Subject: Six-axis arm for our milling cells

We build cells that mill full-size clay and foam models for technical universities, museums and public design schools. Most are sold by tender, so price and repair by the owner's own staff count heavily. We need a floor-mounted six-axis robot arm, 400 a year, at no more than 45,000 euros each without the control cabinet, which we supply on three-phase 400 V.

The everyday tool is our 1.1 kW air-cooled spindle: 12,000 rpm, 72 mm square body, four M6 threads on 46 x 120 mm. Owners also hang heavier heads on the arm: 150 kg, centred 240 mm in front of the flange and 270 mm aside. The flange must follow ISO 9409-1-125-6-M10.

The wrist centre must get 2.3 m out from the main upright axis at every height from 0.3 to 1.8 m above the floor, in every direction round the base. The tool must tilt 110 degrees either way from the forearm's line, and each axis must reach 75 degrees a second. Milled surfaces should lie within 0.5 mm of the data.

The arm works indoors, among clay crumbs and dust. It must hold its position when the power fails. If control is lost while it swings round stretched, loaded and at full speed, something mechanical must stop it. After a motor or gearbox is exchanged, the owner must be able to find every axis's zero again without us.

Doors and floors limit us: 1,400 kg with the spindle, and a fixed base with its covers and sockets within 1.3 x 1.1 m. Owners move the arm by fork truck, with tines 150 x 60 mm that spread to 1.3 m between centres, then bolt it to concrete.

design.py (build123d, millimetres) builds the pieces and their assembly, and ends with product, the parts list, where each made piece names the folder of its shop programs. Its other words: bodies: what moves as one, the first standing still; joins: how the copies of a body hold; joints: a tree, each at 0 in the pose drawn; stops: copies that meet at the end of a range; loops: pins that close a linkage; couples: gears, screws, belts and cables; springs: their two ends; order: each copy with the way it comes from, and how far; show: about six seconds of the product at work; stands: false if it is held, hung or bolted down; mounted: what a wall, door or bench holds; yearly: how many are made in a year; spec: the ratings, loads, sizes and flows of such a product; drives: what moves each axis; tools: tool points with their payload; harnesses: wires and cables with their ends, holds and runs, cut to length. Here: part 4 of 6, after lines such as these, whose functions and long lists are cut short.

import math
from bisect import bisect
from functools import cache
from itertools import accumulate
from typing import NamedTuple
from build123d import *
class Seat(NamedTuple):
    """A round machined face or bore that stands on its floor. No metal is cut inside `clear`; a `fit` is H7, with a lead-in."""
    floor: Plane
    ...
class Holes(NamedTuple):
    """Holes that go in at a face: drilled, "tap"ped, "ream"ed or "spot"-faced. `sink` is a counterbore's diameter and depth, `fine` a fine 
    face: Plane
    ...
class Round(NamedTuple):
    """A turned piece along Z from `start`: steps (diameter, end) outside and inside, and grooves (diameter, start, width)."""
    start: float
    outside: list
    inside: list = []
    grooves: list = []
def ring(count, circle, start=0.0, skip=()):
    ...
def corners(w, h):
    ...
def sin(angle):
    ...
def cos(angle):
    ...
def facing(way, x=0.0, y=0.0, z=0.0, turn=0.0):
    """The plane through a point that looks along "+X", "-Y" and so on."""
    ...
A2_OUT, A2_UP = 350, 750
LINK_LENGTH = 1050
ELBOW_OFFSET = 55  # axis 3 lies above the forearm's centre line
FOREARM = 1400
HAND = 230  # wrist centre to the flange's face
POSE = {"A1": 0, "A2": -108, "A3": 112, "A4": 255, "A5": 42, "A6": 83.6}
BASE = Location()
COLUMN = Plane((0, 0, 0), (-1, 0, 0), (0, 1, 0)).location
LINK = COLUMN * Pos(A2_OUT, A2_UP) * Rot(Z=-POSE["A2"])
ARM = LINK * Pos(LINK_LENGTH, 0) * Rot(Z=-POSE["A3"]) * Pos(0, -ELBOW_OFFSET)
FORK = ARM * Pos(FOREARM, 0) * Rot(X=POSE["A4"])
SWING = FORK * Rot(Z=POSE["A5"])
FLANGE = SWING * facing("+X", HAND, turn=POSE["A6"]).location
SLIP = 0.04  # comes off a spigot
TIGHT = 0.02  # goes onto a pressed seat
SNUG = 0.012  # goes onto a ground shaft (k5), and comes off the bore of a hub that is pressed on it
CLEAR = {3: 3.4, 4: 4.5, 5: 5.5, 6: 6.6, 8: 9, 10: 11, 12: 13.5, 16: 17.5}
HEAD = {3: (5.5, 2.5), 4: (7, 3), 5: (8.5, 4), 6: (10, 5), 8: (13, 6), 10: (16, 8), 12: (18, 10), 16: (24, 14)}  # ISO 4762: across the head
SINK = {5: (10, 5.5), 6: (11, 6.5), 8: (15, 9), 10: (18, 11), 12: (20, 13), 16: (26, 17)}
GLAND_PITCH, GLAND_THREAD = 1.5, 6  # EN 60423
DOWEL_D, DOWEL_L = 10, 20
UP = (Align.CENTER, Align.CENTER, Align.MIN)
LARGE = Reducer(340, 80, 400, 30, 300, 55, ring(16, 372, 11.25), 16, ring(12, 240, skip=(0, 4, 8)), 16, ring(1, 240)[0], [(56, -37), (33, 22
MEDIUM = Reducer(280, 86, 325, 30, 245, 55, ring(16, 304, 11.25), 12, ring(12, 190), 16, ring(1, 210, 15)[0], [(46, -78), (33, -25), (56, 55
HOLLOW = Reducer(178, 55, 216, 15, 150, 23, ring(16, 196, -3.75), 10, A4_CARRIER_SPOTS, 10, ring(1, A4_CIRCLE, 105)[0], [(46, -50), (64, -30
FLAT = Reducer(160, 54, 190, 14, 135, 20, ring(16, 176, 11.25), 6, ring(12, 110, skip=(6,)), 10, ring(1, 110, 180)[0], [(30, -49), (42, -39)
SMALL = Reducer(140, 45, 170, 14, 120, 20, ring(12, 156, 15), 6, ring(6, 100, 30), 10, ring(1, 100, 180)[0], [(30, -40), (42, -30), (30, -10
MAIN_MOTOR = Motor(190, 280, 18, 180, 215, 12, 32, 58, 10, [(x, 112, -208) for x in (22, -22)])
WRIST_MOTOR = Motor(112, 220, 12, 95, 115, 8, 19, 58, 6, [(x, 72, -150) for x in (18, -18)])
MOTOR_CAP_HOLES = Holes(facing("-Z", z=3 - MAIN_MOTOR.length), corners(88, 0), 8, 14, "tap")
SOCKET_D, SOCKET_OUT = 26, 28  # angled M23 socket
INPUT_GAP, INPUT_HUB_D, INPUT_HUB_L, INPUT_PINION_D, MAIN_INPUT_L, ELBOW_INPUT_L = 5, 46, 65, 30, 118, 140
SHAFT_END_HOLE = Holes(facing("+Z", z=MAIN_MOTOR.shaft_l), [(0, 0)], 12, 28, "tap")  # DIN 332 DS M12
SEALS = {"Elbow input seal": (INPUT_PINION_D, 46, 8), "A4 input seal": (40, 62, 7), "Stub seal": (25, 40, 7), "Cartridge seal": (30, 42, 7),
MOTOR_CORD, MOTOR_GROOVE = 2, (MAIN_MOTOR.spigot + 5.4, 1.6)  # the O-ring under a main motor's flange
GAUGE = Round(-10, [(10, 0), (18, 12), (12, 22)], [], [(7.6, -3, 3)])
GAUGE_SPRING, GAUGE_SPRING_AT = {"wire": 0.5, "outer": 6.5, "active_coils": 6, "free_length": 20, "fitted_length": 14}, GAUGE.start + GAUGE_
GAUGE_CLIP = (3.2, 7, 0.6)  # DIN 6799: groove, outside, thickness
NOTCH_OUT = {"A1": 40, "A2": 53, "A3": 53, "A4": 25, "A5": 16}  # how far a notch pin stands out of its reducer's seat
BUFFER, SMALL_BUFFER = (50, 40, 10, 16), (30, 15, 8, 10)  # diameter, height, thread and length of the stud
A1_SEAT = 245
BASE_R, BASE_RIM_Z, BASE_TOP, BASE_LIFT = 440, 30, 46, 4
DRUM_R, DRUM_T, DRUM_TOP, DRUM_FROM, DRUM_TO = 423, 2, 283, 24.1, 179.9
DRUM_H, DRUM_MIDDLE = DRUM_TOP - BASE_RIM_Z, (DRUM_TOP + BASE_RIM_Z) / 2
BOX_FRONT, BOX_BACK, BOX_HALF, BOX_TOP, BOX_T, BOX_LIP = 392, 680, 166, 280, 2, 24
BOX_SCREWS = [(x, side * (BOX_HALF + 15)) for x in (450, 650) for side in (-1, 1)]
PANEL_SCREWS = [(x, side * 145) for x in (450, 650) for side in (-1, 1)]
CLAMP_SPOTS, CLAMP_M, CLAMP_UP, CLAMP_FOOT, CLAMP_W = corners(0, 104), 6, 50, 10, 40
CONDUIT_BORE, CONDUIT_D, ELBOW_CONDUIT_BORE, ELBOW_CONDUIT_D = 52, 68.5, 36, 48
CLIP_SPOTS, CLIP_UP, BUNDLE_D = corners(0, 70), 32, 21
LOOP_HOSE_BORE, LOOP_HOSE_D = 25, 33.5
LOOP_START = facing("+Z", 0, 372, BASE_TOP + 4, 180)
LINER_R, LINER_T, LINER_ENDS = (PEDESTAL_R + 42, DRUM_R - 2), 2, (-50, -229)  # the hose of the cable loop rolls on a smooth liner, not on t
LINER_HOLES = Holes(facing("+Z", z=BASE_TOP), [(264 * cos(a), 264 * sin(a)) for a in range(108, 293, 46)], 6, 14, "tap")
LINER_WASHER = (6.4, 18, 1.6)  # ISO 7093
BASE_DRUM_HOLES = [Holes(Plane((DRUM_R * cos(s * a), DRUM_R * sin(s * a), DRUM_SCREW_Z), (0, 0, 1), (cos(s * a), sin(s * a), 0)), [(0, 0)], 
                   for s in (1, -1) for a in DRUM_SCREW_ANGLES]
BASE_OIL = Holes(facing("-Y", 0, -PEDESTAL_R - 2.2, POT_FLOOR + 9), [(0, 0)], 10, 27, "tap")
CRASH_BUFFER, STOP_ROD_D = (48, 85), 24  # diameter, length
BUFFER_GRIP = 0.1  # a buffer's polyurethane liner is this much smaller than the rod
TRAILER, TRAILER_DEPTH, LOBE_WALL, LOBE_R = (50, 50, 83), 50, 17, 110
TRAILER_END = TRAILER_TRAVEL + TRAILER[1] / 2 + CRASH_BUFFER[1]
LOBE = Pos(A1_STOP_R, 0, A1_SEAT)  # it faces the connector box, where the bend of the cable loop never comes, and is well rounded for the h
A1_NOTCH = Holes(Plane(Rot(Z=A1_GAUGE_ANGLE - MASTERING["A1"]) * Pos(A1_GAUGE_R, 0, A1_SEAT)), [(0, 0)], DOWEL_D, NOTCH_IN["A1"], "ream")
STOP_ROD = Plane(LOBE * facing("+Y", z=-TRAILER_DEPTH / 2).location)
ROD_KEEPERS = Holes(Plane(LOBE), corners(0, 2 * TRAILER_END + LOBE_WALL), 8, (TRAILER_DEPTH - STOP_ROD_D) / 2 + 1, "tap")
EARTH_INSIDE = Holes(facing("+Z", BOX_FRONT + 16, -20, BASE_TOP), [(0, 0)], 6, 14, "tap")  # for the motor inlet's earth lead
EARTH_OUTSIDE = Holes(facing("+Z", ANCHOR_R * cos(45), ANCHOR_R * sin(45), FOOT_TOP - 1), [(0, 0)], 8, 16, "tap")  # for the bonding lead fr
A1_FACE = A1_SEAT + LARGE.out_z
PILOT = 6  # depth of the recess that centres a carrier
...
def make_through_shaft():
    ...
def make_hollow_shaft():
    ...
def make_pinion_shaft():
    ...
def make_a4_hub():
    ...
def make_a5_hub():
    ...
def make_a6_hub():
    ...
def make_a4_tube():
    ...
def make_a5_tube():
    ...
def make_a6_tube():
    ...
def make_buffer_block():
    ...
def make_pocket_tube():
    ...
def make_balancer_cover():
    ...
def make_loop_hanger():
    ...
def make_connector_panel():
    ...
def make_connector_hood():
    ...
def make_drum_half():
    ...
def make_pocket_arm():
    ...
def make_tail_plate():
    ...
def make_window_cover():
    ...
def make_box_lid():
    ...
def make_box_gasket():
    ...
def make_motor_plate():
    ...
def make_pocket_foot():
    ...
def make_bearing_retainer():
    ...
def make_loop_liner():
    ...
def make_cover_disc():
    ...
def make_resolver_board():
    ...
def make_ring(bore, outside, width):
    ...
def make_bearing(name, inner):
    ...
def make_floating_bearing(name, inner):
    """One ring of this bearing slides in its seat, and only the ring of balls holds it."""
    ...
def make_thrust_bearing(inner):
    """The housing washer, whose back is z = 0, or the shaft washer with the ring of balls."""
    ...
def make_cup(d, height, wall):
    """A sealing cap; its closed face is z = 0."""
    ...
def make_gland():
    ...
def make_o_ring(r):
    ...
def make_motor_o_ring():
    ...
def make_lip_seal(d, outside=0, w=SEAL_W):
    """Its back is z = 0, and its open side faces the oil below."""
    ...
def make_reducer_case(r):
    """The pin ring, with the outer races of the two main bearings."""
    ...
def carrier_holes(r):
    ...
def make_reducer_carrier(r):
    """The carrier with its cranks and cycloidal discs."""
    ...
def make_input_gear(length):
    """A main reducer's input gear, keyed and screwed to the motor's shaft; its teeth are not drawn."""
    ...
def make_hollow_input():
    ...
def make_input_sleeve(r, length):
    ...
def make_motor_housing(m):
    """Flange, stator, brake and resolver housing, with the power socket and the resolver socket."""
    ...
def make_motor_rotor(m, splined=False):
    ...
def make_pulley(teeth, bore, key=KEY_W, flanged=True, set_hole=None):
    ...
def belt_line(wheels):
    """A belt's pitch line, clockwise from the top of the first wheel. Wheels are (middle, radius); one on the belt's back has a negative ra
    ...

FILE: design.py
def make_belt(teeth, span, idler=None):
    """An HTD belt round two like pulleys, at the origin and at x = span; an idler's place counts from the second."""
    r = teeth * BELT_PITCH / (2 * math.pi)
    wheels = [(Vector(), r), (Vector(span, 0), r)]
    if idler:
        wheels.append((Vector(span, 0) + Vector(idler), -BEARINGS["63005"][1] / 2 - BELT_BACK))
    line = belt_line(wheels)
    run = [0, *accumulate(edge.length for edge in line)]
    count = round(run[-1] / BELT_PITCH)

    def point(s, h):
        k = bisect(run, s := s % run[-1]) - 1
        u = (s - run[k]) / line[k].length
        return line[k] @ u + Vector(0, 0, h).cross(line[k] % u)

    toothed = [point(k * run[-1] / count + u, 0.03 - BELT_LAND - depth) for k in range(count) for u, depth in ((-1.5, 0), (-0.8, BELT_TOOTH), (0.8, BELT_TOOTH), (1.5, 0))]
    with BuildPart() as belt:
        extrude(Face(Wire(belt_line([(middle, r + BELT_BACK) for middle, r in wheels]))), amount=BELT_W / 2, both=True)
        extrude(Face(Wire.make_polygon(toothed)), amount=BELT_W, both=True, mode=Mode.SUBTRACT)
    return belt.part


def make_wrist_belt(axis):
    x, y = IDLER_AT[axis]
    return make_belt(WRIST_PULLEY, -CROSS_X[axis], (x, -abs(y)))


def make_key():
    with BuildPart() as key:
        with BuildSketch():
            SlotOverall(KEY_L, KEY_W)
        extrude(amount=KEY_W)
        chamfer(key.faces().sort_by(Axis.Z)[0].edges() + key.faces().sort_by(Axis.Z)[-1].edges(), 0.2)
    return key.part


def make_circlip(d):
    lug, back, hole, wide, gap = CIRCLIP_FORM[d]
    inner, across = CIRCLIP[d][0] / 2, (gap + wide) / 2
    down = math.sqrt((inner + lug - hole) ** 2 - across**2)
    with BuildPart() as clip:
        with BuildSketch() as flat:
            with Locations((0, 0.2 * back)):
                Circle(inner + 0.8 * back)
            with Locations((-across, -0.6 * inner), (across, -0.6 * inner)):
                Rectangle(wide, inner + lug, align=(Align.CENTER, Align.MAX))
            Circle(inner + lug, mode=Mode.INTERSECT)
            Circle(inner, mode=Mode.SUBTRACT)
            Rectangle(gap, inner + 2 * lug, align=(Align.CENTER, Align.MAX), mode=Mode.SUBTRACT)
            fillet(flat.vertices(), 0.15 * back)
            with Locations((-across, -down), (across, -down)):
                Circle(hole / 2, mode=Mode.SUBTRACT)
        extrude(amount=CIRCLIP[d][1])
    return clip.part


def make_gauge_clip():
    groove, outside, t = GAUGE_CLIP
    with BuildPart() as clip:
        with BuildSketch():
            Circle(outside / 2)
            Circle(groove / 2, mode=Mode.SUBTRACT)
            Rectangle(outside, 0.85 * groove, align=(Align.MIN, Align.CENTER), mode=Mode.SUBTRACT)
        extrude(amount=t)
    return clip.part


def make_needle_cup():
    bore, outside, length = NEEDLE
    with BuildPart() as cup:
        Cylinder(outside / 2, length)
        fillet(cup.edges().filter_by(GeomType.CIRCLE), 0.8 * NEEDLE_WALL)
        Cylinder(outside / 2 - NEEDLE_WALL, length - 2 * NEEDLE_WALL, mode=Mode.SUBTRACT)
        Cylinder(bore / 2 + 0.2 * NEEDLE_D, length, mode=Mode.SUBTRACT)
    return cup.part


def make_needle_cage():
    middle, room = (NEEDLE[0] + NEEDLE_D) / 2, NEEDLE[2] - 2 * NEEDLE_WALL
    with BuildPart() as cage:
        Cylinder(middle + 0.25 * NEEDLE_D, room - 0.2)
        Cylinder(middle - 0.2 * NEEDLE_D, room, mode=Mode.SUBTRACT)
        with PolarLocations(middle, NEEDLE_COUNT):
            Cylinder(NEEDLE_D / 2 - 0.01, room - 0.4 * NEEDLE_D - 0.6)
    return cage.part


def make_dowel(d=DOWEL_D, length=DOWEL_L, *holes):
    return make_turned(Round(0, [(d, length)]), *holes)


@cache
def make_screw(standard, m, length):
    head, key = HEAD[m]
    with BuildPart() as screw:
        add(rod([(m / 2 - 0.5, -length), (m / 2, 0.5 - length), (m / 2, 0)]))
        if standard == "ISO4017":
            with BuildSketch():
                RegularPolygon(head / 2, 6, major_radius=False)
            extrude(amount=0.64 * m)
        else:
            top, key = (m, key) if standard == "ISO4762" else (0, m / 2)
            if top:
                Cylinder(head / 2, m, align=UP)
            with BuildSketch(Plane.XY.offset(top)):
                RegularPolygon(key / 2, 6, major_radius=False)
            extrude(amount=-0.55 * m, mode=Mode.SUBTRACT)
    return screw.part


def make_crash_buffer():
    with BuildPart() as buffer:
        Cylinder(CRASH_BUFFER[0] / 2, CRASH_BUFFER[1], align=UP)
        chamfer(buffer.edges().filter_by(GeomType.CIRCLE), 8)
        Hole((STOP_ROD_D - BUFFER_GRIP) / 2)
    return buffer.part


def make_buffer(d, height, m, length):
    with BuildPart() as buffer:
        add(rod([(m / 2, -length), (m / 2, 0), (d / 2, 0), (d / 2, 0.9 * height), (d / 2 - 0.1 * height, height)]))
    return buffer.part

def cut_eye():
    """Cuts a bearing's seat, shoulder and circlip groove into the part that is being built."""
    machine(Seat(facing("+Z", z=-EYE_W / 2), EYE_BORE - TIGHT, EYE_W + EYE_RIM, fit=True), Seat(facing("+Z", z=-EYE_W / 2 - EYE_RIM), EYE_SHOULDER, EYE_RIM),
            Seat(facing("+Z", z=EYE_W / 2), EYE_CLIP[0], EYE_CLIP[2]))


def oil_ways():
    """The drillings from the rod side of the piston to the block's five ports, without their plugged ends."""
    wall, mouth, half = (BARREL_D + BARREL_BORE) / 4, BARREL_ROOM[1] - PASSAGE_D, MANIFOLD_L / 2
    return [Holes(face, [(0, 0)], d, depth) for face, d, depth in (
        (facing("+Y", mouth, wall), PASSAGE_D - 2, wall / 2), (facing("+X", mouth + PASSAGE_D / 2, wall), PASSAGE_D, mouth + PASSAGE_D - MANIFOLD_X),
        (facing("+Y", MANIFOLD_X, MANIFOLD_Y[1]), PASSAGE_D - 1, MANIFOLD_Y[1] - wall), (facing("+X", MANIFOLD_X + half, VESSEL_Y), PASSAGE_D, MANIFOLD_L),
        (facing("+Z", MANIFOLD_X, FITTING_Y, FITTING_Z), PASSAGE_D - 2, FITTING_Z), (facing("+X", MANIFOLD_X + half, FITTING_Y, FITTING_Z), PASSAGE_D, MANIFOLD_L))]


def make_balancer_barrel():
    along = facing("+X")
    with BuildPart() as barrel:
        Cylinder(EYE_R, EYE_W + 2 * EYE_RIM)
        add(rod([(EYE_W / 2 - 2, 30), (EYE_W / 2 - 2, 62), (BARREL_D / 2, 80), (BARREL_D / 2, BARREL_END)], along))
        with Locations((MANIFOLD_X, MANIFOLD_Y[0])):
            Box(MANIFOLD_L, MANIFOLD_Y[1] - MANIFOLD_Y[0], MANIFOLD_W, align=(Align.CENTER, Align.MIN, Align.CENTER))
        add(rod([(BARREL_BORE / 2, BARREL_ROOM[0]), (BARREL_BORE / 2, BARREL_ROOM[1]), (PISTON_ROD_D / 2, BARREL_ROOM[1]), (PISTON_ROD_D / 2, BARREL_END)], along), mode=Mode.SUBTRACT)
        cut_eye()
        machine(*MANIFOLD_HOLES, *VESSEL_PORTS, *FITTING_PORTS.values(), Holes(facing("-Y", BARREL_ROOM[0] + BREATHER_D, -BARREL_D / 2), [(0, 0)], BREATHER_D, BARREL_D / 4))
        machine(*oil_ways())
    return barrel.part


def make_balancer_rod():
    with BuildPart() as piston:
        Cylinder(EYE_R, EYE_W + 2 * EYE_RIM)
        add(rod([(PISTON_ROD_D / 2 - 3, 30), (PISTON_ROD_D / 2 - 0.05, 50), (PISTON_ROD_D / 2 - 0.05, PISTON_BEHIND - PISTON_L), (BARREL_BORE / 2 - 0.05, PISTON_BEHIND - PISTON_L), (BARREL_BORE / 2 - 0.05, PISTON_BEHIND)], facing("-X")))
        cut_eye()
    return piston.part


def make_accumulator():
    with BuildPart() as vessel:
        with Locations((0, 0, 16)):
            Cylinder(VESSEL_D / 2, VESSEL_L - 32, align=UP)
        fillet(vessel.edges().filter_by(GeomType.CIRCLE), 48)
        add(rod([(VESSEL_PORTS[0].d / 2, -PORT_STUD), (VESSEL_PORTS[0].d / 2, 0), (15, 0), (15, VESSEL_L)]))
        with BuildSketch():
            RegularPolygon(16, 6, major_radius=False)
        extrude(amount=12)
    return vessel.part


def make_fitting(d, height):
    """A hexagon on an M12 x 1.5 stud, with a round body above it."""
    with BuildPart() as fitting:
        turn(Round(-PORT_STUD, [(12, 1), (d, height)]))
        with BuildSketch():
            RegularPolygon(19 / 2, 6, major_radius=False)
        extrude(amount=9)
    return fitting.part


def make_pressure_gauge():
    with BuildPart() as gauge:
        add(make_fitting(10, DIAL_OUT))
        with Locations(facing("+Y", z=DIAL_OUT)):
            Cylinder(DIAL[0] / 2, DIAL[1])
        machine(Seat(facing("+Y", 0, DIAL[1] / 2 - 1, DIAL_OUT), DIAL[0] - 4, 1))
    return gauge.part


def make_eye_circlip():
    groove, t, _ = EYE_CLIP
    lugs = [((groove / 2 - 4.5) * sin(a), -(groove / 2 - 4.5) * cos(a)) for a in (-22, 22)]
    with BuildPart() as clip:
        with BuildSketch():
            Circle(groove / 2)
            with Locations((0, -1.2)):
                Circle(groove / 2 - 4.9, mode=Mode.SUBTRACT)
            Rectangle(2 * lugs[1][0], groove, align=(Align.CENTER, Align.MAX), mode=Mode.SUBTRACT)
            with Locations(lugs):
                Circle(3.8)
                Circle(1.5, mode=Mode.SUBTRACT)
        extrude(amount=t)
    return clip.part


def make_holder(bore, up, spots, rows):
    """A hinged polyamide holder on a foot; rows are its outside, as (wall, x), from the middle outward."""
    width = 2 * spots[1][1] + 18
    half = [(bore / 2 + wall, x) for wall, x in rows] + [(bore / 2 + max(rows[-1][0] - 5, 0), rows[-1][1]), (bore / 2, CLAMP_W / 2 - 4)]
    with BuildPart() as holder:
        Box(CLAMP_W - 4, width, CLAMP_FOOT, align=UP)
        Box(CLAMP_W - 10, 0.7 * bore, up - bore / 4, align=UP)
        with Locations((0, 0, up)):
            Box(CLAMP_W - 16, 16, bore / 2 + 15, align=UP)
            Cylinder(bore / 2 + 2, CLAMP_W, rotation=(0, 90, 0), mode=Mode.SUBTRACT)
        add(spun(half + [(r, -x) for r, x in half[::-1]], facing("+X", z=up)))
        machine(Holes(facing("+Z", z=CLAMP_FOOT), spots, CLEAR[CLAMP_M], CLAMP_FOOT))
    return holder.part


def make_conduit_clamp(bore):
    return make_holder(bore, CLAMP_UP, CLAMP_SPOTS, [(9, CLAMP_W / 2 - 3), (6, CLAMP_W / 2)])


def make_conduit_guide():
    return make_holder(CONDUIT_D, CLAMP_UP, CLAMP_SPOTS, [(9, 18), (5, 20), (5, 30), (12, 31), (12, 35), (6, 36), (8, 50), (14, 51), (14, 55), (9, 56), (14, 75)])


def make_cable_clip():
    return make_holder(LOOP_HOSE_D, CLIP_UP, CLIP_SPOTS, [(8, CLAMP_W / 2 - 3), (6, CLAMP_W / 2)])


def make_trumpet_clip():
    with BuildPart() as clip:
        add(make_cable_clip())
        with BuildSketch(Plane.XY.offset(CLIP_UP)):
            with BuildLine():
                CenterArc((-CLAMP_W / 2, LOOP_HOSE_D / 2 + TRUMPET_R), TRUMPET_R - TRUMPET_WALL / 2, -90, -TRUMPET_ANGLE)
            trace(line_width=TRUMPET_WALL)
        revolve(axis=Axis((0, 0, CLIP_UP), (1, 0, 0)))
    return clip.part


def make_grommet():
    with BuildPart() as grommet:
        turn(Round(-4, [(GROMMET_D + 8, 0), (GROMMET_D, DISC_T), (GROMMET_D + 8, DISC_T + 4)], [(BUNDLE_D, DISC_T + 4)]))
    return grommet.part


def make_inlet(name):
    """A flanged bulkhead socket; the panel's outside is z = 0."""
    _, _, d, spots, m = INLETS[name]
    with BuildPart() as inlet:
        with BuildSketch():
            RectangleRounded(2 * spots[-1][0] + 2.5 * m, 2 * spots[-1][1] + 2.5 * m, m)
        extrude(amount=INLET_T)
        turn(Round(-INLET_L, [(d - 1, INLET_L + 8)]))
        machine(Holes(facing("+Z", z=INLET_T), spots, CLEAR[m], INLET_T), Seat(facing("+Z", z=INLET_L - 4), d - 5, 12))
    return inlet.part


def make_tool_junction():
    with BuildPart() as junction:
        Box(*JUNCTION, align=UP)
        fillet(junction.edges().filter_by(Axis.Z), 6)
        Box(24, 2 * JUNCTION_SPOTS[1][1] + 18, CLAMP_FOOT, align=UP)
        add([rod([(SOCKET_D / 2, -20), (SOCKET_D / 2, 0)], facing("+X", *mouth)) for mouth in JUNCTION_SOCKETS])
        machine(Holes(facing("+Z", z=CLAMP_FOOT), JUNCTION_SPOTS, CLEAR[8], CLAMP_FOOT))
    return junction.part


def make_spindle_housing():
    top = SPINDLE_BODY / 2
    with BuildPart() as housing:
        Box(SPINDLE_W, SPINDLE_W, SPINDLE_BODY)
        chamfer(housing.edges().filter_by(Axis.Z), 7)
        with PolarLocations(SPINDLE_W / 2, 3, 180, 270), GridLocations(0, SPINDLE_GROOVE_PITCH, 1, 2):
            Box(2 * SPINDLE_GROOVE[1], SPINDLE_GROOVE[0], SPINDLE_BODY, mode=Mode.SUBTRACT)
        add(rod([(14.05, -top), (14.05, -60.05), (20.5, -60.05), (20.5, 60.05)]), mode=Mode.SUBTRACT)
        machine(SPINDLE_HOLES)
    return housing.part


def make_spindle_cowl():
    """The fan cowl, with the terminal box."""
    d, height = SPINDLE_CAP
    with BuildPart() as cowl:
        add(rod([(d / 2, SPINDLE_BODY / 2), (d / 2, SPINDLE_BODY / 2 + height - 8), (d / 2 - 8, SPINDLE_BODY / 2 + height)]))
        with Locations(SPINDLE_BOX_AT):
            Box(*SPINDLE_BOX)
        with BuildSketch(Plane.XY.offset(SPINDLE_BODY / 2 + height)):
            with PolarLocations(24, 10):
                SlotOverall(20, 5)
        extrude(amount=-6, mode=Mode.SUBTRACT)
        w, depth, h = SPINDLE_BOX
        lid = Plane(Pos(SPINDLE_BOX_AT) * facing("-Y", y=-depth / 2).location)
        with BuildSketch(lid.offset(-SPINDLE_LID)):  # the lid's seam
            Rectangle(w, h)
            Rectangle(w - 2, h - 2, mode=Mode.SUBTRACT)
        extrude(amount=1, mode=Mode.SUBTRACT)
        with Locations(lid), Locations(corners(w - 12, h - 12)):
            Cylinder(3.5, 2, align=UP)
        with BuildSketch(lid.offset(2)), Locations(corners(w - 12, h - 12)):
            RegularPolygon(1.25, 6, major_radius=False)
        extrude(amount=-1.5, mode=Mode.SUBTRACT)
        machine(SPINDLE_ENTRY)
    return cowl.part


def make_spindle_gland():
    with BuildPart() as gland:
        turn(Round(-GLAND_THREAD, [(SPINDLE_ENTRY.d, 0), (RELIEF_FLATS - 2, RELIEF_H)]))
        with BuildSketch(Plane.XY, Plane.XY.offset(7)):
            RegularPolygon(RELIEF_FLATS / 2, 6, major_radius=False)
        extrude(amount=5)
        with Locations((0, 0, RELIEF_H - RELIEF_SADDLE[2] / 2 - 2)):
            Box(*RELIEF_SADDLE)
            with Locations(corners(RELIEF_SADDLE[0] - 8, 0)):
                Cylinder(3, RELIEF_SADDLE[1] + 5, rotation=(90, 0, 0))
        Hole(TOOL_CABLE_D / 2)
    return gland.part


def make_spindle_nose():
    with BuildPart() as nose:
        r = SPINDLE_NOSE[0] / 2
        add(spun([(14.05, SPINDLE_END), (r - 10, SPINDLE_END), (r - 3, SPINDLE_END + 8), (r, -SPINDLE_BODY / 2 - 10), (r + 4, -SPINDLE_BODY / 2 - 8), (r + 4, -SPINDLE_BODY / 2), (14.05, -SPINDLE_BODY / 2)]))
    return nose.part


def make_spindle_shaft():
    with BuildPart() as shaft:
        add(rod([(NUT_THREAD / 2, NUT_AT + 6), (NUT_THREAD / 2, NUT_AT + NUT_L + 2), (14, NUT_AT + NUT_L + 2), (14, -60), (20, -60), (20, 60)]))
        add(rod(COLLET_CONE, Plane.XY.offset(NUT_AT)), mode=Mode.SUBTRACT)
    return shaft.part


def make_collet():
    with BuildPart() as collet:
        add(rod([(COLLET_CONE[0][0], 3), *COLLET_CONE]))
        Cylinder((CUTTER_D - TIGHT) / 2, 100, mode=Mode.SUBTRACT)
        Box(20, 0.6, 100, align=(Align.MIN, Align.CENTER, Align.CENTER), mode=Mode.SUBTRACT)
    return collet.part


def make_collet_nut():
    with BuildPart() as nut:
        with BuildSketch():
            RegularPolygon(NUT_D / 2, 6)
        extrude(amount=NUT_L)
        add(rod([(8, 0), (8, 3), (NUT_THREAD / 2, 3), (NUT_THREAD / 2, NUT_L)]), mode=Mode.SUBTRACT)
    return nut.part


def make_cutter():
    with BuildPart() as cutter:
        with Locations((0, 0, -CUTTER_OUT)):
            Cylinder(CUTTER_D / 2, CUTTER_OUT + COLLET_CONE[1][1], align=UP)
        fillet(cutter.edges().sort_by(Axis.Z)[0], CUTTER_D / 2 - 0.1)
    return cutter.part


# ---------------------------------------------------------------- where the copies stand
def on(link, face, z=0.0):
    return link * face.location * Pos(0, 0, z)


def motor_place(link, at, x_way, shaft_way):
    return link * Plane(at, x_way, shaft_way).location


ALONG = facing("+X")
CASE = {"A1": Pos(0, 0, A1_SEAT), "A2": COLUMN * Pos(A2_OUT, A2_UP, A2_SEAT), "A3": ARM * Pos(0, ELBOW_OFFSET, A3_SEAT),
        "A4": on(ARM, ALONG, A4_SEAT), "A5": SWING * Pos(0, 0, A5_SEAT), "A6": on(SWING, ALONG, A6_SEAT)}
CARRIER = {"A1": CASE["A1"], "A2": LINK * Pos(0, 0, A2_SEAT), "A3": LINK * Pos(LINK_LENGTH, 0, A3_SEAT),
           "A4": on(FORK, ALONG, A4_SEAT - FOREARM), "A5": FORK * Pos(0, 0, A5_SEAT), "A6": FLANGE * Pos(0, 0, A6_SEAT - HAND)}
REDUCER = dict(zip(CASE, (LARGE, LARGE, MEDIUM, HOLLOW, FLAT, SMALL)))
MOTOR = {"A1": motor_place(COLUMN, (0, A1_MOTOR_SEAT, 0), (0, 0, 1), (0, -1, 0)), "A2": motor_place(COLUMN, (A2_OUT, A2_UP, A2_MOTOR_SEAT), (-1, 0, 0), (0, 0, 1)),
         "A3": motor_place(ARM, (0, ELBOW_OFFSET, A3_MOTOR_SEAT), (1, 0, 0), (0, 0, 1)),
         **{a: motor_place(ARM, (WRIST_MOTOR_X, y, 0), (0, -1, 0), (1, 0, 0)) for a, y in WRIST_MOTOR_Y.items()}}
SLEEVE_TURN = 2 * 360 / WRIST_PULLEY  # so turned, the teeth of pulleys and mitre gears mesh
STUB = {a: on(FORK, facing("-X", x)) for a, x in CROSS_X.items()}
CROSS = {a: on(FORK, facing("-Z", x)) for a, x in CROSS_X.items()}
THROUGH = on(FORK, facing("-Z"))
SLEEVE = THROUGH * Rot(Z=SLEEVE_TURN)
PINION = on(SWING, facing("+X", turn=-POSE["A5"] - SLEEVE_TURN))
TUBE = {"A4": on(ARM, ALONG), **{a: on(FORK, facing("+X", -FOREARM)) for a in CROSS_X}}
GEARED = [STUB["A5"], CROSS["A5"], CROSS["A6"], PINION, SLEEVE, STUB["A6"]]
CARTRIDGES = [on(FORK, facing("-X", CROSS_X["A5"], turn=90)), CROSS["A5"], CROSS["A6"], on(SWING, facing("+X", turn=90))]
PULLEYS = [(CROSS["A5"], "A5"), (THROUGH, "A5"), (CROSS["A6"], "A6"), (SLEEVE, "A6")]
RETAINERS = [on(ARM, facing("-X", x)) for x in (ARM_BACK, ARM_FRONT - PILOT)]
MOTOR_PULLEYS = [MOTOR[a] * Pos(0, 0, x - BELT_MIDDLE - WRIST_MOTOR_X) for a, x in ARM_BELT_X.items()]
IDLER_FEET = {a: on(FORK, holes.face) * Pos(*holes.spots[0]) for a, holes in IDLER_HOLES.items()}
IDLERS = [foot * Pos(IDLER_THROW, 0, IDLER_LIFT[a]) * Rot(Z=90) for a, foot in IDLER_FEET.items()]
WRIST_BELTS = {a: CROSS[a] * Pos(0, 0, PULLEY_AT[a] + BELT_MIDDLE) * Rot(X=180 * (y > 0)) for a, (_, y) in IDLER_AT.items()}
TRAY, HOUSING = on(ARM, facing("-X", ARM_BACK)), on(ARM, ALONG, TUBE_END)
DOWELS = [*(CARRIER[a] * Pos(*r.dowel, r.out_z) for a, r in REDUCER.items() if r is not FLAT), FLANGE * Pos(*FLANGE_PIN[0]),
          *(on(ARM, holes.face) * Pos(*spot) for holes in (ARM_TAIL[-1], ARM_NOSE[-1]) for spot in holes.spots), HOUSING * Pos(*HOUSING_DOWEL)]
MOTOR_PLATES = [on(TRAY, seat) for seat in MOTOR_PLATE_SEATS]
WINDOWS = [on(TRAY, holes.face) for holes in TRAY_WINDOW_HOLES]
GAUGES = [on(COLUMN, A1_GAUGE), *(on(LINK, seat) for seat in LINK_GAUGES), on(FORK, A4_GAUGE), on(FORK, A5_GAUGE), on(SWING, A6_GAUGE)]
NOTCHES = [on(link, holes.face, out) for link, holes, out in zip((BASE, COLUMN, ARM, HOUSING, SWING), (A1_NOTCH, A2_NOTCH, A3_NOTCH, A4_NOTCH, A5_NOTCH), NOTCH_OUT.values())]
SMALL_BUFFERS = [on(FORK, holes.face) for holes in FORK_BUFFER_HOLES]
CRASH_BUFFERS = [STOP_ROD.location * Rot(X=flip) * Pos(0, 0, -TRAILER_END) for flip in (180, 0)]
BOARD_PLACE, LID_PLACE = TUB_PLACE * Pos(*BOARD_AT), TUB_PLACE * Pos(0, 0, TUB[2] + GASKET_T - GASKET_SQUEEZE)
GLANDS = [on(TUB_PLACE, GLAND_HOLES.face) * Pos(*spot) for spot in GLAND_HOLES.spots]
PINS = [COLUMN * Pos(*BALANCER_PIVOT, BALANCER_SEAT), LINK * Pos(*EAR, BALANCER_SEAT)]
FITTINGS = {name: on(BALANCER, port.face, PORT_SEALS[port.d][2]) for name, port in FITTING_PORTS.items()}
BLOCKS = [on(COLUMN, A2_BLOCK), *(on(ARM, b) for b in A3_BLOCKS)]
POCKETS = [on(COLUMN, cuts[0].floor) for cuts in COLUMN_PADS]
STANDING = Rot(X=90) * Pos(0, 0, -POST_W / 2)
POST_PLACE, BRIDGE_PLACE = on(ARM, POST_PAD) * STANDING, ARM * Pos(ARM_CLAMP_PAD.origin) * Pos(0, 0, -BRIDGE_W / 2)
HANGER_PLACE = HANGER_PAD.location * STANDING
SHELF_PLACE, TAIL_PLACE = on(ARM, SHELF_PAD), on(COLUMN, TAIL_PAD)
PANEL_PLACE = Pos(0, PANEL_W / 2, BASE_TOP) * Rot(X=90)
BAND_PLACE = on(ARM, ALONG, BAND_X)
CLAMPS = [on(TAIL_PLACE, TAIL_CLAMP), *(c.location for c in DISC_CLAMPS), on(LINK, LINK_PADS[0]), on(SHELF_PLACE, SHELF_CLAMPS[0]), *(on(SLIDER_PLACE, c) for c in SLIDER_CLAMPS[::-1])]
ELBOW_CLAMPS = [on(LINK, LINK_PADS[1]), on(ARM, ARM_CLAMP_PAD, POST_T)]
GUIDES = [on(SHELF_PLACE, SHELF_CLAMPS[1]), on(POST_PLACE, POST.holes[1].face), on(BRIDGE_PLACE, BRIDGE.holes[1].face)]
STARS = [on(CLAMPS[k], facing("+X", side * STAR_OUT, 0, CLAMP_UP)) for k, side in ((5, -1), (7, 1))]
CLIPS = [LOOP_START.location, on(HANGER_PLACE, HANGER.holes[1].face)]
SPINDLE_GLAND = on(SPINDLE, SPINDLE_ENTRY.face)
INLET = {name: facing("+X", BOX_BACK, y, z).location for name, (y, z, *_) in INLETS.items()}


def bolts(link, holes, grip, length, standard="ISO4762"):
    """Screws that go through a grip into tapped holes: standard, thread, length and places."""
    return standard, holes.d, length, [on(link, holes.face) * Pos(*spot, grip) for spot in holes.spots]


def foot_bolts(places, spots, m, grip, length, standard="ISO4762"):
    return standard, m, length, [place * Pos(*spot, grip) for place in places for spot in spots]


def case_bolts(axis, length, spots=None):
    r = REDUCER[axis]
    return foot_bolts([CASE[axis]], spots or r.case_spots, r.case_m, r.flange_t - (SINK[r.case_m][1] if r in (FLAT, SMALL) else 0), length)


def carrier_bolts(axis, grip, length):
    return bolts(CARRIER[axis], carrier_holes(REDUCER[axis]), grip, length)


def plugs(link, groups, sunk=0.0, length=12):
    return "ISO4026", groups[0].d, length, [place for holes in groups for place in bolts(link, holes, -sunk, length)[3]]


def motor_bolts(m, length, *axes):
    return foot_bolts([MOTOR[a] * Rot(X=180) for a in axes], ring(4, m.circle, 45), m.m, m.flange_t, length)


SCREWS = {
    "A1 case screw": case_bolts("A1", 55),
    "A2 case screw": case_bolts("A2", 55),
    "A3 case screw": case_bolts("A3", 55),
    "A4 case screw": case_bolts("A4", 35, A4_SHORT_SPOTS),
    "Wrist screw": case_bolts("A4", 110, A4_LONG_SPOTS),
    "A5 case screw": case_bolts("A5", 20),
    "A6 case screw": case_bolts("A6", 20),
    "A1 carrier screw": carrier_bolts("A1", A1_MOTOR_SEAT - A1_FACE - SINK[16][1], 50),
    "A2 carrier screw": carrier_bolts("A2", HUB_FLOOR - LINK_OUTER[0].depth, 55),
    "A3 carrier screw": carrier_bolts("A3", HUB_FLOOR - LINK_OUTER[1].depth, 55),
    "A4 carrier screw": bolts(FORK, FORK_BACK[3], HOLLOW.out_z + HOLLOW.body_l, 100),
    "A5 carrier screw": carrier_bolts("A5", CHEEK_PAD - CHEEK_TOP - CHEEK_SINK[1] + WASHER[2], 35),
    "A6 carrier screw": carrier_bolts("A6", -FLANGE_BACK - TOOL_FLANGE_FRONT[0].sink[1], 35),
    "A1 motor screw": motor_bolts(MAIN_MOTOR, 40, "A1"),
    "A2 motor screw": motor_bolts(MAIN_MOTOR, 40, "A2"),
    "A3 motor screw": motor_bolts(MAIN_MOTOR, 40, "A3"),
    "A4 motor screw": motor_bolts(WRIST_MOTOR, 20, "A4"),
    "A5 motor screw": motor_bolts(WRIST_MOTOR, 20, "A5"),
    "A6 motor screw": motor_bolts(WRIST_MOTOR, 25, "A6"),
    "Motor plate screw": foot_bolts(MOTOR_PLATES, MOTOR_PLATE_SPOTS, 6, MOTOR_PLATE[2], 20),
    "Window screw": foot_bolts(WINDOWS, WINDOW_SPOTS, 5, WINDOW_COVER[2], 12),
    "Main input screw": foot_bolts([MOTOR["A1"], MOTOR["A2"]], [(0, 0)], SHAFT_END_HOLE.d, MAIN_INPUT_L, 80),
    "Elbow input screw": foot_bolts([MOTOR["A3"]], [(0, 0)], SHAFT_END_HOLE.d, ELBOW_INPUT_L + INPUT_SCREW_SEAL[2], 100),
    "Pulley set screw": foot_bolts([on(p, facing("-X", z=BELT_MIDDLE)) for p in MOTOR_PULLEYS], [(0, 0)], PULLEY_SET_HOLE.d, WRIST_MOTOR.shaft_d / 2 + 12, 12, "ISO4026"),
    "Resolver cap bolt": foot_bolts([on(MOTOR[a], MOTOR_CAP_HOLES.face) for a in ("A1", "A2", "A3")], MOTOR_CAP_HOLES.spots, 8, 0, 12, "ISO4017"),
    "Base oil plug": plugs(BASE, [BASE_OIL], 1),
    "Earth screw": bolts(BASE, EARTH_INSIDE, 0, 10),
    "Earth bolt": bolts(BASE, EARTH_OUTSIDE, 0, 12, "ISO4017"),

    "Drum screw": foot_bolts([holes.face.location for holes in BASE_DRUM_HOLES], [(0, 0)], 6, DRUM_T, 12),
    "Panel screw": foot_bolts([Pos(0, 0, BASE_TOP)], PANEL_SCREWS, 6, PANEL_T, 12),
    "Hood screw": foot_bolts([Pos(0, 0, BASE_TOP)], BOX_SCREWS, 6, BOX_T, 12),
    "Box screw": bolts(BASE, BASE_TUB_HOLES, PANEL_T + TUB_FLOOR - TUB_INSIDE[-1].depth, 20),
    "Board screw": foot_bolts([BOARD_PLACE], BOARD_SPOTS, 3, BOARD[2], 8),
    "Lid screw": foot_bolts([LID_PLACE], LID_SPOTS, 4, LID_T, 12),
    "Motor inlet screw": foot_bolts([INLET["Motor inlet"]], *INLETS["Motor inlet"][3:], INLET_T, 8),
    "Round inlet screw": foot_bolts([INLET["Data inlet"], INLET["Spindle inlet"]], *INLETS["Data inlet"][3:], INLET_T, 8),
    "Base clip screw": foot_bolts(CLIPS[:1], CLIP_SPOTS, CLAMP_M, CLAMP_FOOT, 20),
    "Liner screw": bolts(BASE, LINER_HOLES, LINER_T + LINER_WASHER[2], 16),
    "Hanger screw": foot_bolts([HANGER_PAD.location], POST_SPOTS, CLAMP_M, POST_T, 12),
    "Hanger clip screw": foot_bolts(CLIPS[1:], CLIP_SPOTS, CLAMP_M, CLAMP_FOOT, 16),
    "Disc screw": bolts(COLUMN, COLUMN_UNDER[1], DISC_T, 20),
    "Pocket bolt": foot_bolts(POCKETS, POCKET_SPOTS, 16, POCKET_FOOT[2], 40, "ISO4017"),
    "Tail screw": foot_bolts([TAIL_PLACE], TAIL_SPOTS, 10, TAIL_T, 25),
    "Tail clamp screw": foot_bolts(CLAMPS[:1], CLAMP_SPOTS, CLAMP_M, CLAMP_FOOT, 20),
    "Disc clamp screw": foot_bolts(CLAMPS[1:4], CLAMP_SPOTS, CLAMP_M, CLAMP_FOOT, 16),
    "Link clamp screw": foot_bolts([CLAMPS[4], ELBOW_CLAMPS[0]], CLAMP_SPOTS, CLAMP_M, CLAMP_FOOT, 20),
    "Arm clamp screw": foot_bolts(ELBOW_CLAMPS[1:], CLAMP_SPOTS, CLAMP_M, CLAMP_FOOT, 25, "ISO4017"),
    "Mast clamp screw": foot_bolts(CLAMPS[6:], CLAMP_SPOTS, CLAMP_M, CLAMP_FOOT, 20),
    "Guide screw": foot_bolts([CLAMPS[5], *GUIDES], CLAMP_SPOTS, CLAMP_M, CLAMP_FOOT, 16),
    "A2 block screw": foot_bolts(BLOCKS[:1], BLOCK_SPOTS, BLOCK_M, BLOCK[2] - SINK[BLOCK_M][1], 65),
    "A3 block screw": foot_bolts(BLOCKS[1:], BLOCK_SPOTS, BLOCK_M, BLOCK[2] - SINK[BLOCK_M][1], 65),
    "Column oil plug": plugs(COLUMN, [COLUMN_OIL, A1_FILLER]),
    "Link oil plug": plugs(LINK, LINK_OIL),
    "Housing oil plug": plugs(HOUSING, HOUSING_OIL, 1),
    "Fork oil plug": plugs(FORK, FORK_OIL, 1),
    "Swing oil plug": plugs(SWING, SWING_OIL, 1),
    "Column keeper screw": plugs(COLUMN, [COLUMN_KEEPER], KEEPER_OUT - KEEPER_GROOVE[0] / 2 - KEEPER_L, KEEPER_L),
    "Link keeper screw": plugs(LINK, [LINK_KEEPER], KEEPER_OUT - KEEPER_GROOVE[0] / 2 - KEEPER_L, KEEPER_L),
    "Stop keeper screw": plugs(COLUMN, [STOP_KEEPER], KEEPER_OUT - KEEPER_GROOVE[0] / 2 - KEEPER_L, KEEPER_L),
    "Rod keeper screw": plugs(BASE, [ROD_KEEPERS], 1),
    "Seal plate screw": bolts(HOUSING, WRIST_HOUSING_HOLES[-1], SEAL_PLATE_T, 12),
    "Gauge bar screw": bolts(SWING, SWING_GAUGE_SEAT[1], GAUGE_BAR[2], 20),
    "Balancer cover screw": foot_bolts([on(BALANCER, holes.face) * Pos(*spot) for holes in MANIFOLD_HOLES for spot in holes.spots], [(0, 0)], 6, SHROUD_T, 12),
    "Extension screw": bolts(ARM, ARM_NOSE[2], TUBE_FLANGE + WASHER[2], 40),
    "Belt housing screw": bolts(ARM, ARM_TAIL[2], TRAY_FLANGE, 35),
    "Retainer screw": bolts(ARM, ARM_TAIL[3], RETAINER_T, 12),
    "Steady screw": foot_bolts(RETAINERS[1:], RETAINER_SPOTS, 5, RETAINER_T, 12),
    "Post screw": foot_bolts([on(ARM, POST_PAD)], POST_SPOTS, 8, POST_T + TIE_T, 25),
    "Shelf screw": foot_bolts([SHELF_PLACE], SHELF_SPOTS, 8, SHELF_T, 20),
    "Junction screw": foot_bolts([on(ARM, JUNCTION_PAD)], JUNCTION_SPOTS, 8, CLAMP_FOOT, 20),
    "Band screw": foot_bolts([on(BAND_PLACE, BAND_HOLES[0].face)], [(0, 0)], 6, 0, 35),
    "Slider screw": bolts(SLIDER_PLACE, SLIDER_HOLES[-1], SLIDER_BORE_AT + MAST_D / 2 + 12 - SLIDER[0] / 2, 12, "ISO4017"),
    "Root cartridge screw": foot_bolts(CARTRIDGES[:1], CARTRIDGE_SPOTS, 5, CARTRIDGE_SEAT + CARTRIDGE_FLANGE, 20),
    "Cross cartridge screw": foot_bolts(CARTRIDGES[1:3], CARTRIDGE_SPOTS, 5, CARTRIDGE_SEAT + CARTRIDGE_FLANGE, 20),
    "Pinion cartridge screw": foot_bolts(CARTRIDGES[3:], CARTRIDGE_SPOTS, 5, CARTRIDGE_SEAT + CARTRIDGE_FLANGE, 20),
    "Trunnion screw": bolts(SWING, SWING_UNDER[2], TRUNNION_HOLES.depth - SINK[5][1], 20),
    "Shaft end screw": bolts(THROUGH, THROUGH_HOLE, END_WASHER_LIFT + END_WASHER[2], 10),
    "A5 idler screw": bolts(FORK, IDLER_HOLES["A5"], IDLER_LIFT["A5"] + ECCENTRIC_L - SINK[6][1], 55),
    "A6 idler screw": bolts(FORK, IDLER_HOLES["A6"], IDLER_LIFT["A6"] + ECCENTRIC_L - SINK[6][1], 30),
    "Cap screw": bolts(FORK, FORK_OVER[-1], CAP_T, 12),
    "Belt cover screw": bolts(FORK, FORK_UNDER[-1], COVER_GRIP, 30),
    "Adapter bolt": foot_bolts([FLANGE], FLANGE_SPOTS, 10, ADAPTER_T, 30, "ISO4017"),
    "Spindle screw": bolts(SPINDLE, SPINDLE_HOLES, SADDLE[2], 20),
}


def copies(piece, places, z=0.0):
    return [place * Pos(0, 0, z) * piece for place in places]


def screws(name):
    return copies(make_screw(*SCREWS[name][:3]), SCREWS[name][3])


if __name__ == "__main__":
    bearing_places = [shaft * Pos(0, 0, z) for shaft in GEARED[:5] for z in (MITRE_BACK, COLLAR[1])]
    a4_bearing, a5_bearing = Pos(0, 0, ARM_BACK), Pos(0, 0, DRIVE_TUBE["A5"][2])
    hollow_ends = [(STUB["A5"], STUB_END["A5"]), (SLEEVE, HOLLOW_END)]
    needle_places = [shaft * Pos(0, 0, z + NEEDLE[2] / 2) for shaft, end in hollow_ends for z in (MITRE_TOE, end - SEALED_NEEDLE)]
    keyways = [*((s, JOURNAL, GEAR_KEY) for s in GEARED), *((s, JOURNAL, PULLEY_KEY[a]) for s, a in PULLEYS), *((TUBE[a], TUBE_SEAT[a], x) for a, x in ARM_BELT_X.items())]
    steady_places = {a: [TUBE[a] * Pos(0, 0, x) for x in places] for a, places in STEADY_X.items()}
    cheek_bearing = FORK * Pos(0, 0, CASE_FLOOR)
    nose_bearing, thrust_bearing = STUB["A6"] * Pos(0, 0, A6_STUB.start), STUB["A6"] * Pos(0, 0, THRUST_AT) * Rot(X=180)
    assembly = Compound(children=[
        BASE * make_base(),  # Base-1
        *copies(make_drum_half(), [Pos(0, 0, DRUM_MIDDLE) * Rot(Z=a) for a in (0, -DRUM_FROM - DRUM_TO)]),  # Drum half
        PANEL_PLACE * make_connector_panel(),  # Connector panel-1
        Pos(BOX_FRONT, 0, BASE_TOP) * ALONG.location * make_connector_hood(),  # Connector hood-1
        TUB_PLACE * make_resolver_box(),  # Resolver box-1
        TUB_PLACE * Pos(0, 0, TUB[2]) * make_box_gasket(),  # Box gasket-1
        LID_PLACE * make_box_lid(),  # Box lid-1
        *copies(make_gland(), GLANDS),  # Cable gland
        BOARD_PLACE * make_resolver_board(),  # Resolver board-1
        INLET["Motor inlet"] * make_inlet("Motor inlet"),  # Motor inlet-1
        INLET["Data inlet"] * make_inlet("Data inlet"),  # Data inlet-1
        INLET["Spindle inlet"] * make_inlet("Spindle inlet"),  # Spindle inlet-1
        COLUMN * make_column(),  # Column-1
        on(COLUMN, COLUMN_PLUG[1].floor, CORE_PLUG[1]) * make_cup(*CORE_PLUG),  # Core plug-1
        STOP_PIN_PLACE * make_stop_pin(),  # Stop pin-1
        LOBE * Pos(0, 0, -TRAILER_DEPTH) * make_trailing_stop(),  # Trailing stop-1
        STOP_ROD.location * make_stop_rod(),  # Stop rod-1
        *copies(make_crash_buffer(), CRASH_BUFFERS),  # Crash buffer
        Pos(0, 0, DISC_TOP - DISC_T) * make_cover_disc(),  # Cover disc-1
        Pos(-RISER_X, 0, DISC_TOP - DISC_T) * make_grommet(),  # Grommet-1
        HANGER_PLACE * make_loop_hanger(),  # Loop hanger-1
        Pos(0, 0, BASE_TOP) * make_loop_liner(),  # Loop liner-1
        *copies(make_ring(*LINER_WASHER), SCREWS["Liner screw"][3], -LINER_WASHER[2]),  # Liner washer
        TAIL_PLACE * make_tail_plate(),  # Tail plate-1
        *copies(make_pocket_foot(), POCKETS),  # Pocket foot
        *copies(make_pocket_arm(), [p * Pos((side * POCKET_ARM_GAP + POCKET_ARM_T) / 2, 0) * Rot(Y=-90) for p in POCKETS for side in (-1, 1)]),  # Pocket arm
        *copies(make_pocket_tube(), [p * Pos(0, POCKET_UP, POCKET_OUT) for p in POCKETS]),  # Pocket tube
        LINK * make_link_arm(),  # Link arm-1
        *copies(make_buffer_block(), BLOCKS),  # Buffer block
        *copies(make_buffer(*BUFFER), [on(block, BLOCK_HOLES[1].face) for block in (*BLOCKS, BLOCKS[0] * Rot(Z=180))]),  # Buffer
        *copies(make_dowel(*BLOCK_DOWEL), BLOCKS, -BLOCK_DOWEL_IN),  # Block dowel
        *copies(make_buffer(*SMALL_BUFFER), SMALL_BUFFERS),  # Small buffer
        *copies(make_gauge_cartridge(), GAUGES),  # Gauge cartridge
        *copies(make_gauge_pin(), GAUGES),  # Gauge pin
        *copies(make_gauge_spring(), GAUGES, GAUGE_SPRING_AT),  # Gauge spring
        *copies(make_gauge_clip(), GAUGES, GAUGE.start - GAUGE_CLIP[2]),  # Gauge clip
        GAUGES[-1] * make_gauge_bar(),  # Gauge bar-1
        *copies(make_notch_pin(), NOTCHES),  # Notch pin
        *copies(make_balancer_pin(), PINS),  # Balancer pin
        *copies(make_bearing("NNF 5008", True), PINS, PIN_COLLAR),  # Eye bearing inner
        *copies(make_bearing("NNF 5008", False), PINS, PIN_COLLAR),  # Eye bearing outer
        *copies(make_circlip(PIN_D), [pin * Pos(0, 0, BALANCER_PIN.grooves[0][1]) for pin in PINS]),  # Pin circlip
        BALANCER * make_balancer_barrel(),  # Balancer barrel-1
        BALANCER * Pos(BALANCER_SPAN, 0) * make_balancer_rod(),  # Balancer rod-1
        *copies(make_eye_circlip(), [BALANCER, BALANCER * Pos(BALANCER_SPAN, 0)], EYE_W / 2),  # Eye circlip
        *copies(make_ring(*PORT_SEALS[18]), [on(BALANCER, port.face) for port in VESSEL_PORTS]),  # Accumulator seal
        *copies(make_accumulator(), [on(BALANCER, port.face) for port in VESSEL_PORTS], PORT_SEALS[18][2]),  # Accumulator
        *copies(make_ring(*PORT_SEALS[12]), FITTINGS.values(), -PORT_SEALS[12][2]),  # Fitting seal
        FITTINGS["Fill coupling"] * make_fitting(17, 36),  # Fill coupling-1
        FITTINGS["Pressure gauge"] * make_pressure_gauge(),  # Pressure gauge-1
        FITTINGS["Burst plug"] * make_fitting(14, 16),  # Burst plug-1
        on(BALANCER, facing("+X", SHROUD_FROM, turn=-90)) * make_balancer_cover(),  # Balancer cover-1
        ARM * make_arm(),  # Arm-1
        TRAY * make_belt_housing(),  # Belt housing-1
        *copies(make_motor_plate(), MOTOR_PLATES),  # Motor plate
        *copies(make_window_cover(), WINDOWS),  # Window cover
        *copies(make_bearing_retainer(), RETAINERS),  # Bearing retainer
        on(ARM, ALONG, ARM_FRONT) * make_extension(),  # Extension-1
        *copies(make_ring(*WASHER), SCREWS["Extension screw"][3], -WASHER[2]),  # Extension washer
        HOUSING * make_wrist_housing(),  # Wrist housing-1
        HOUSING * make_seal_plate(),  # Seal plate-1
        FORK * make_fork(),  # Fork-1
        on(FORK, facing("-Z", z=CASE_RIM)) * make_belt_cover(),  # Belt cover-1
        FORK * make_cheek_cap(),  # Cheek cap-1
        *copies(make_ring(*WASHER), SCREWS["A5 carrier screw"][3], -WASHER[2]),  # Cheek washer
        SWING * make_swing_housing(),  # Swing housing-1
        on(SWING, facing("-Z")) * make_trunnion(),  # Trunnion-1
        FLANGE * make_tool_flange(),  # Tool flange-1
        *copies(make_reducer_case(LARGE), [CASE["A1"], CASE["A2"]]),  # Main reducer case
        *copies(make_reducer_carrier(LARGE), [CARRIER["A1"], CARRIER["A2"]]),  # Main reducer carrier
        *copies(make_input_gear(MAIN_INPUT_L), [MOTOR["A1"], MOTOR["A2"]]),  # Main reducer input
        CASE["A3"] * make_reducer_case(MEDIUM),  # Elbow reducer case-1
        CARRIER["A3"] * make_reducer_carrier(MEDIUM),  # Elbow reducer carrier-1
        MOTOR["A3"] * make_input_gear(ELBOW_INPUT_L),  # Elbow reducer input-1
        CASE["A4"] * make_reducer_case(HOLLOW),  # Hollow reducer case-1
        CARRIER["A4"] * make_reducer_carrier(HOLLOW),  # Hollow reducer carrier-1
        CASE["A4"] * make_hollow_input(),  # Hollow reducer input-1
        CASE["A5"] * make_reducer_case(FLAT),  # Swing reducer case-1
        CARRIER["A5"] * make_reducer_carrier(FLAT),  # Swing reducer carrier-1
        CARRIER["A5"] * make_input_sleeve(FLAT, THROUGH_GRIP),  # Swing reducer input-1
        CASE["A6"] * make_reducer_case(SMALL),  # Wrist reducer case-1
        CARRIER["A6"] * make_reducer_carrier(SMALL),  # Wrist reducer carrier-1
        PINION * Pos(0, 0, A6_SEAT) * make_input_sleeve(SMALL, SPLINE_L),  # Wrist reducer input-1
        *copies(make_lip_seal(LARGE.out_d), [CASE[a] * Pos(0, 0, LARGE.flange_t) for a in ("A1", "A2")]),  # Main shaft seal
        CASE["A3"] * Pos(0, 0, MEDIUM.flange_t) * make_lip_seal(MEDIUM.out_d),  # Elbow shaft seal-1
        CASE["A4"] * Pos(0, 0, HOLLOW.flange_t) * make_lip_seal(HOLLOW.out_d),  # Hollow shaft seal-1
        CASE["A5"] * Pos(0, 0, FLAT.flange_t) * make_lip_seal(FLAT.out_d),  # Swing shaft seal-1
        CASE["A6"] * Pos(0, 0, SMALL.flange_t) * make_lip_seal(SMALL.out_d),  # Wrist shaft seal-1

        *copies(make_o_ring(LARGE), [CASE["A1"], CASE["A2"]]),  # Main O-ring
        CASE["A3"] * make_o_ring(MEDIUM),  # Elbow O-ring-1
        CASE["A4"] * make_o_ring(HOLLOW),  # Hollow O-ring-1
        CASE["A5"] * make_o_ring(FLAT),  # Swing O-ring-1
        CASE["A6"] * make_o_ring(SMALL),  # Wrist O-ring-1
        *copies(make_motor_o_ring(), [MOTOR["A1"], MOTOR["A2"]], MOTOR_GROOVE[1] / 2),  # Motor O-ring
        CARRIER["A3"] * Pos(0, 0, -MEDIUM.body_l) * Rot(X=180) * make_lip_seal(*SEALS["Elbow input seal"]),  # Elbow input seal-1
        MOTOR["A3"] * Pos(0, 0, ELBOW_INPUT_L) * make_ring(*INPUT_SCREW_SEAL),  # Elbow sealing washer-1
        HOUSING * Pos(0, 0, SEAL_PLATE.inside[0][1]) * Rot(X=180) * make_lip_seal(*SEALS["A4 input seal"]),  # A4 input seal-1
        CASE["A4"] * Pos(0, 0, HOLLOW.bores[1][1] - SEALS["Stub seal"][2]) * Rot(X=180) * make_lip_seal(*SEALS["Stub seal"]),  # Stub seal-1
        *copies(make_lip_seal(*SEALS["Cartridge seal"]), GEARED[:5], CARTRIDGE_SEAL_AT),  # Cartridge seal
        *copies(make_lip_seal(*SEALS["Needle seal"]), [shaft * Pos(0, 0, end) for shaft, end in hollow_ends]),  # Needle seal
        *copies(make_cup(*CARRIER_CAP), [CARRIER["A5"], CARRIER["A6"]], SMALL.bores[-2][1] + CARRIER_CAP[1]),  # Carrier cap
        *copies(make_dowel(), DOWELS, -DOWEL_L / 2),  # Dowel
        CARRIER["A5"] * Pos(*FLAT.dowel, FLAT.out_z - DOWEL_L / 2) * make_dowel(*PULL_DOWEL, PULL_DOWEL_HOLE),  # Pull dowel-1
        *copies(make_motor_housing(MAIN_MOTOR), [MOTOR[a] for a in ("A1", "A2", "A3")]),  # Main motor
        *copies(make_motor_rotor(MAIN_MOTOR), [MOTOR[a] for a in ("A1", "A2", "A3")]),  # Main motor rotor
        *copies(make_motor_housing(WRIST_MOTOR), [MOTOR["A4"], MOTOR["A5"]]),  # Wrist motor
        *copies(make_motor_rotor(WRIST_MOTOR), [MOTOR["A4"], MOTOR["A5"]]),  # Wrist motor rotor
        MOTOR["A6"] * make_motor_housing(WRIST_MOTOR),  # A6 motor-1
        TUBE["A6"] * Pos(0, 0, WRIST_MOTOR_X) * make_motor_rotor(WRIST_MOTOR, splined=True),  # A6 motor rotor-1
        *copies(make_pulley(ARM_PULLEY, WRIST_MOTOR.shaft_d + SLIP, WRIST_MOTOR.key, False, PULLEY_SET_HOLE), MOTOR_PULLEYS),  # Motor pulley
        TUBE["A4"] * Pos(0, 0, ARM_BELT_X["A4"] + BELT_MIDDLE) * Rot(X=180) * make_pulley(ARM_PULLEY, TUBE_SEAT["A4"] - SNUG),  # A4 tube pulley-1
        TUBE["A5"] * Pos(0, 0, ARM_BELT_X["A5"] - BELT_MIDDLE) * make_pulley(ARM_PULLEY, TUBE_SEAT["A5"] - SNUG),  # A5 tube pulley-1
        on(ARM, ALONG, ARM_BELT_X["A4"]) * make_belt(ARM_PULLEY, WRIST_MOTOR_Y["A4"]),  # A4 motor belt-1
        on(ARM, ALONG, ARM_BELT_X["A5"]) * Rot(Z=180) * make_belt(ARM_PULLEY, -WRIST_MOTOR_Y["A5"]),  # A5 motor belt-1
        TUBE["A4"] * make_a4_tube(),  # A4 tube-1
        TUBE["A5"] * make_a5_tube(),  # A5 tube-1
        TUBE["A6"] * make_a6_tube(),  # A6 tube-1
        TUBE["A4"] * Pos(0, 0, DRIVE_TUBE["A4"][3]) * make_a4_hub(),  # A4 hub-1
        TUBE["A5"] * Pos(0, 0, DRIVE_TUBE["A5"][3]) * make_a5_hub(),  # A5 hub-1
        *copies(make_a6_hub(), [TUBE["A6"] * Pos(0, 0, z) for z in (DRIVE_TUBE["A6"][3], DRIVE_TUBE["A6"][2] - SPLINE_L)]),  # A6 hub
        TUBE["A4"] * Pos(0, 0, STEADY_AT) * make_a4_steady(),  # A4 steady-1
        *copies(make_floating_bearing(STEADY_BEARING["A5"], True), steady_places["A5"]),  # A5 steady bearing inner
        *copies(make_floating_bearing(STEADY_BEARING["A5"], False), steady_places["A5"]),  # A5 steady bearing outer
        *copies(make_floating_bearing(STEADY_BEARING["A6"], True), steady_places["A6"]),  # A6 steady bearing inner
        *copies(make_floating_bearing(STEADY_BEARING["A6"], False), steady_places["A6"]),  # A6 steady bearing outer
        on(ARM, ALONG, ARM_FRONT - PILOT) * make_floating_bearing("6010", True),  # Steady bearing inner-1
        on(ARM, ALONG, ARM_FRONT - PILOT) * make_floating_bearing("6010", False),  # Steady bearing outer-1
        TUBE["A4"] * a4_bearing * make_bearing("6009", True),  # A4 tube bearing inner-1
        TUBE["A4"] * a4_bearing * make_bearing("6009", False),  # A4 tube bearing outer-1
        TUBE["A5"] * a5_bearing * make_bearing("61806", True),  # A5 tube bearing inner-1
        TUBE["A5"] * a5_bearing * make_bearing("61806", False),  # A5 tube bearing outer-1
        STUB["A5"] * make_a5_stub(),  # A5 stub-1
        STUB["A6"] * make_a6_stub(),  # A6 stub-1
        CROSS["A5"] * make_a5_cross_shaft(),  # A5 cross shaft-1
        CROSS["A6"] * make_a6_cross_shaft(),  # A6 cross shaft-1
        THROUGH * make_through_shaft(),  # Through shaft-1
        SLEEVE * make_hollow_shaft(),  # Hollow shaft-1
        PINION * make_pinion_shaft(),  # Pinion shaft-1
        CROSS["A5"] * make_pulley_spacer(),  # Pulley spacer-1
        *copies(make_cartridge(), CARTRIDGES),  # Cartridge
        *copies(make_floating_bearing("6005", True), bearing_places),  # Bearing inner
        *copies(make_floating_bearing("6005", False), bearing_places),  # Bearing outer
        cheek_bearing * make_floating_bearing("61816", True),  # Cheek bearing inner-1
        cheek_bearing * make_floating_bearing("61816", False),  # Cheek bearing outer-1
        nose_bearing * make_floating_bearing("6901", True),  # Nose bearing inner-1
        nose_bearing * make_floating_bearing("6901", False),  # Nose bearing outer-1
        thrust_bearing * make_thrust_bearing(True),  # Thrust bearing inner-1
        thrust_bearing * make_thrust_bearing(False),  # Thrust bearing outer-1
        *copies(make_needle_cup(), needle_places),  # Needle cup
        *copies(make_needle_cage(), needle_places),  # Needle cage
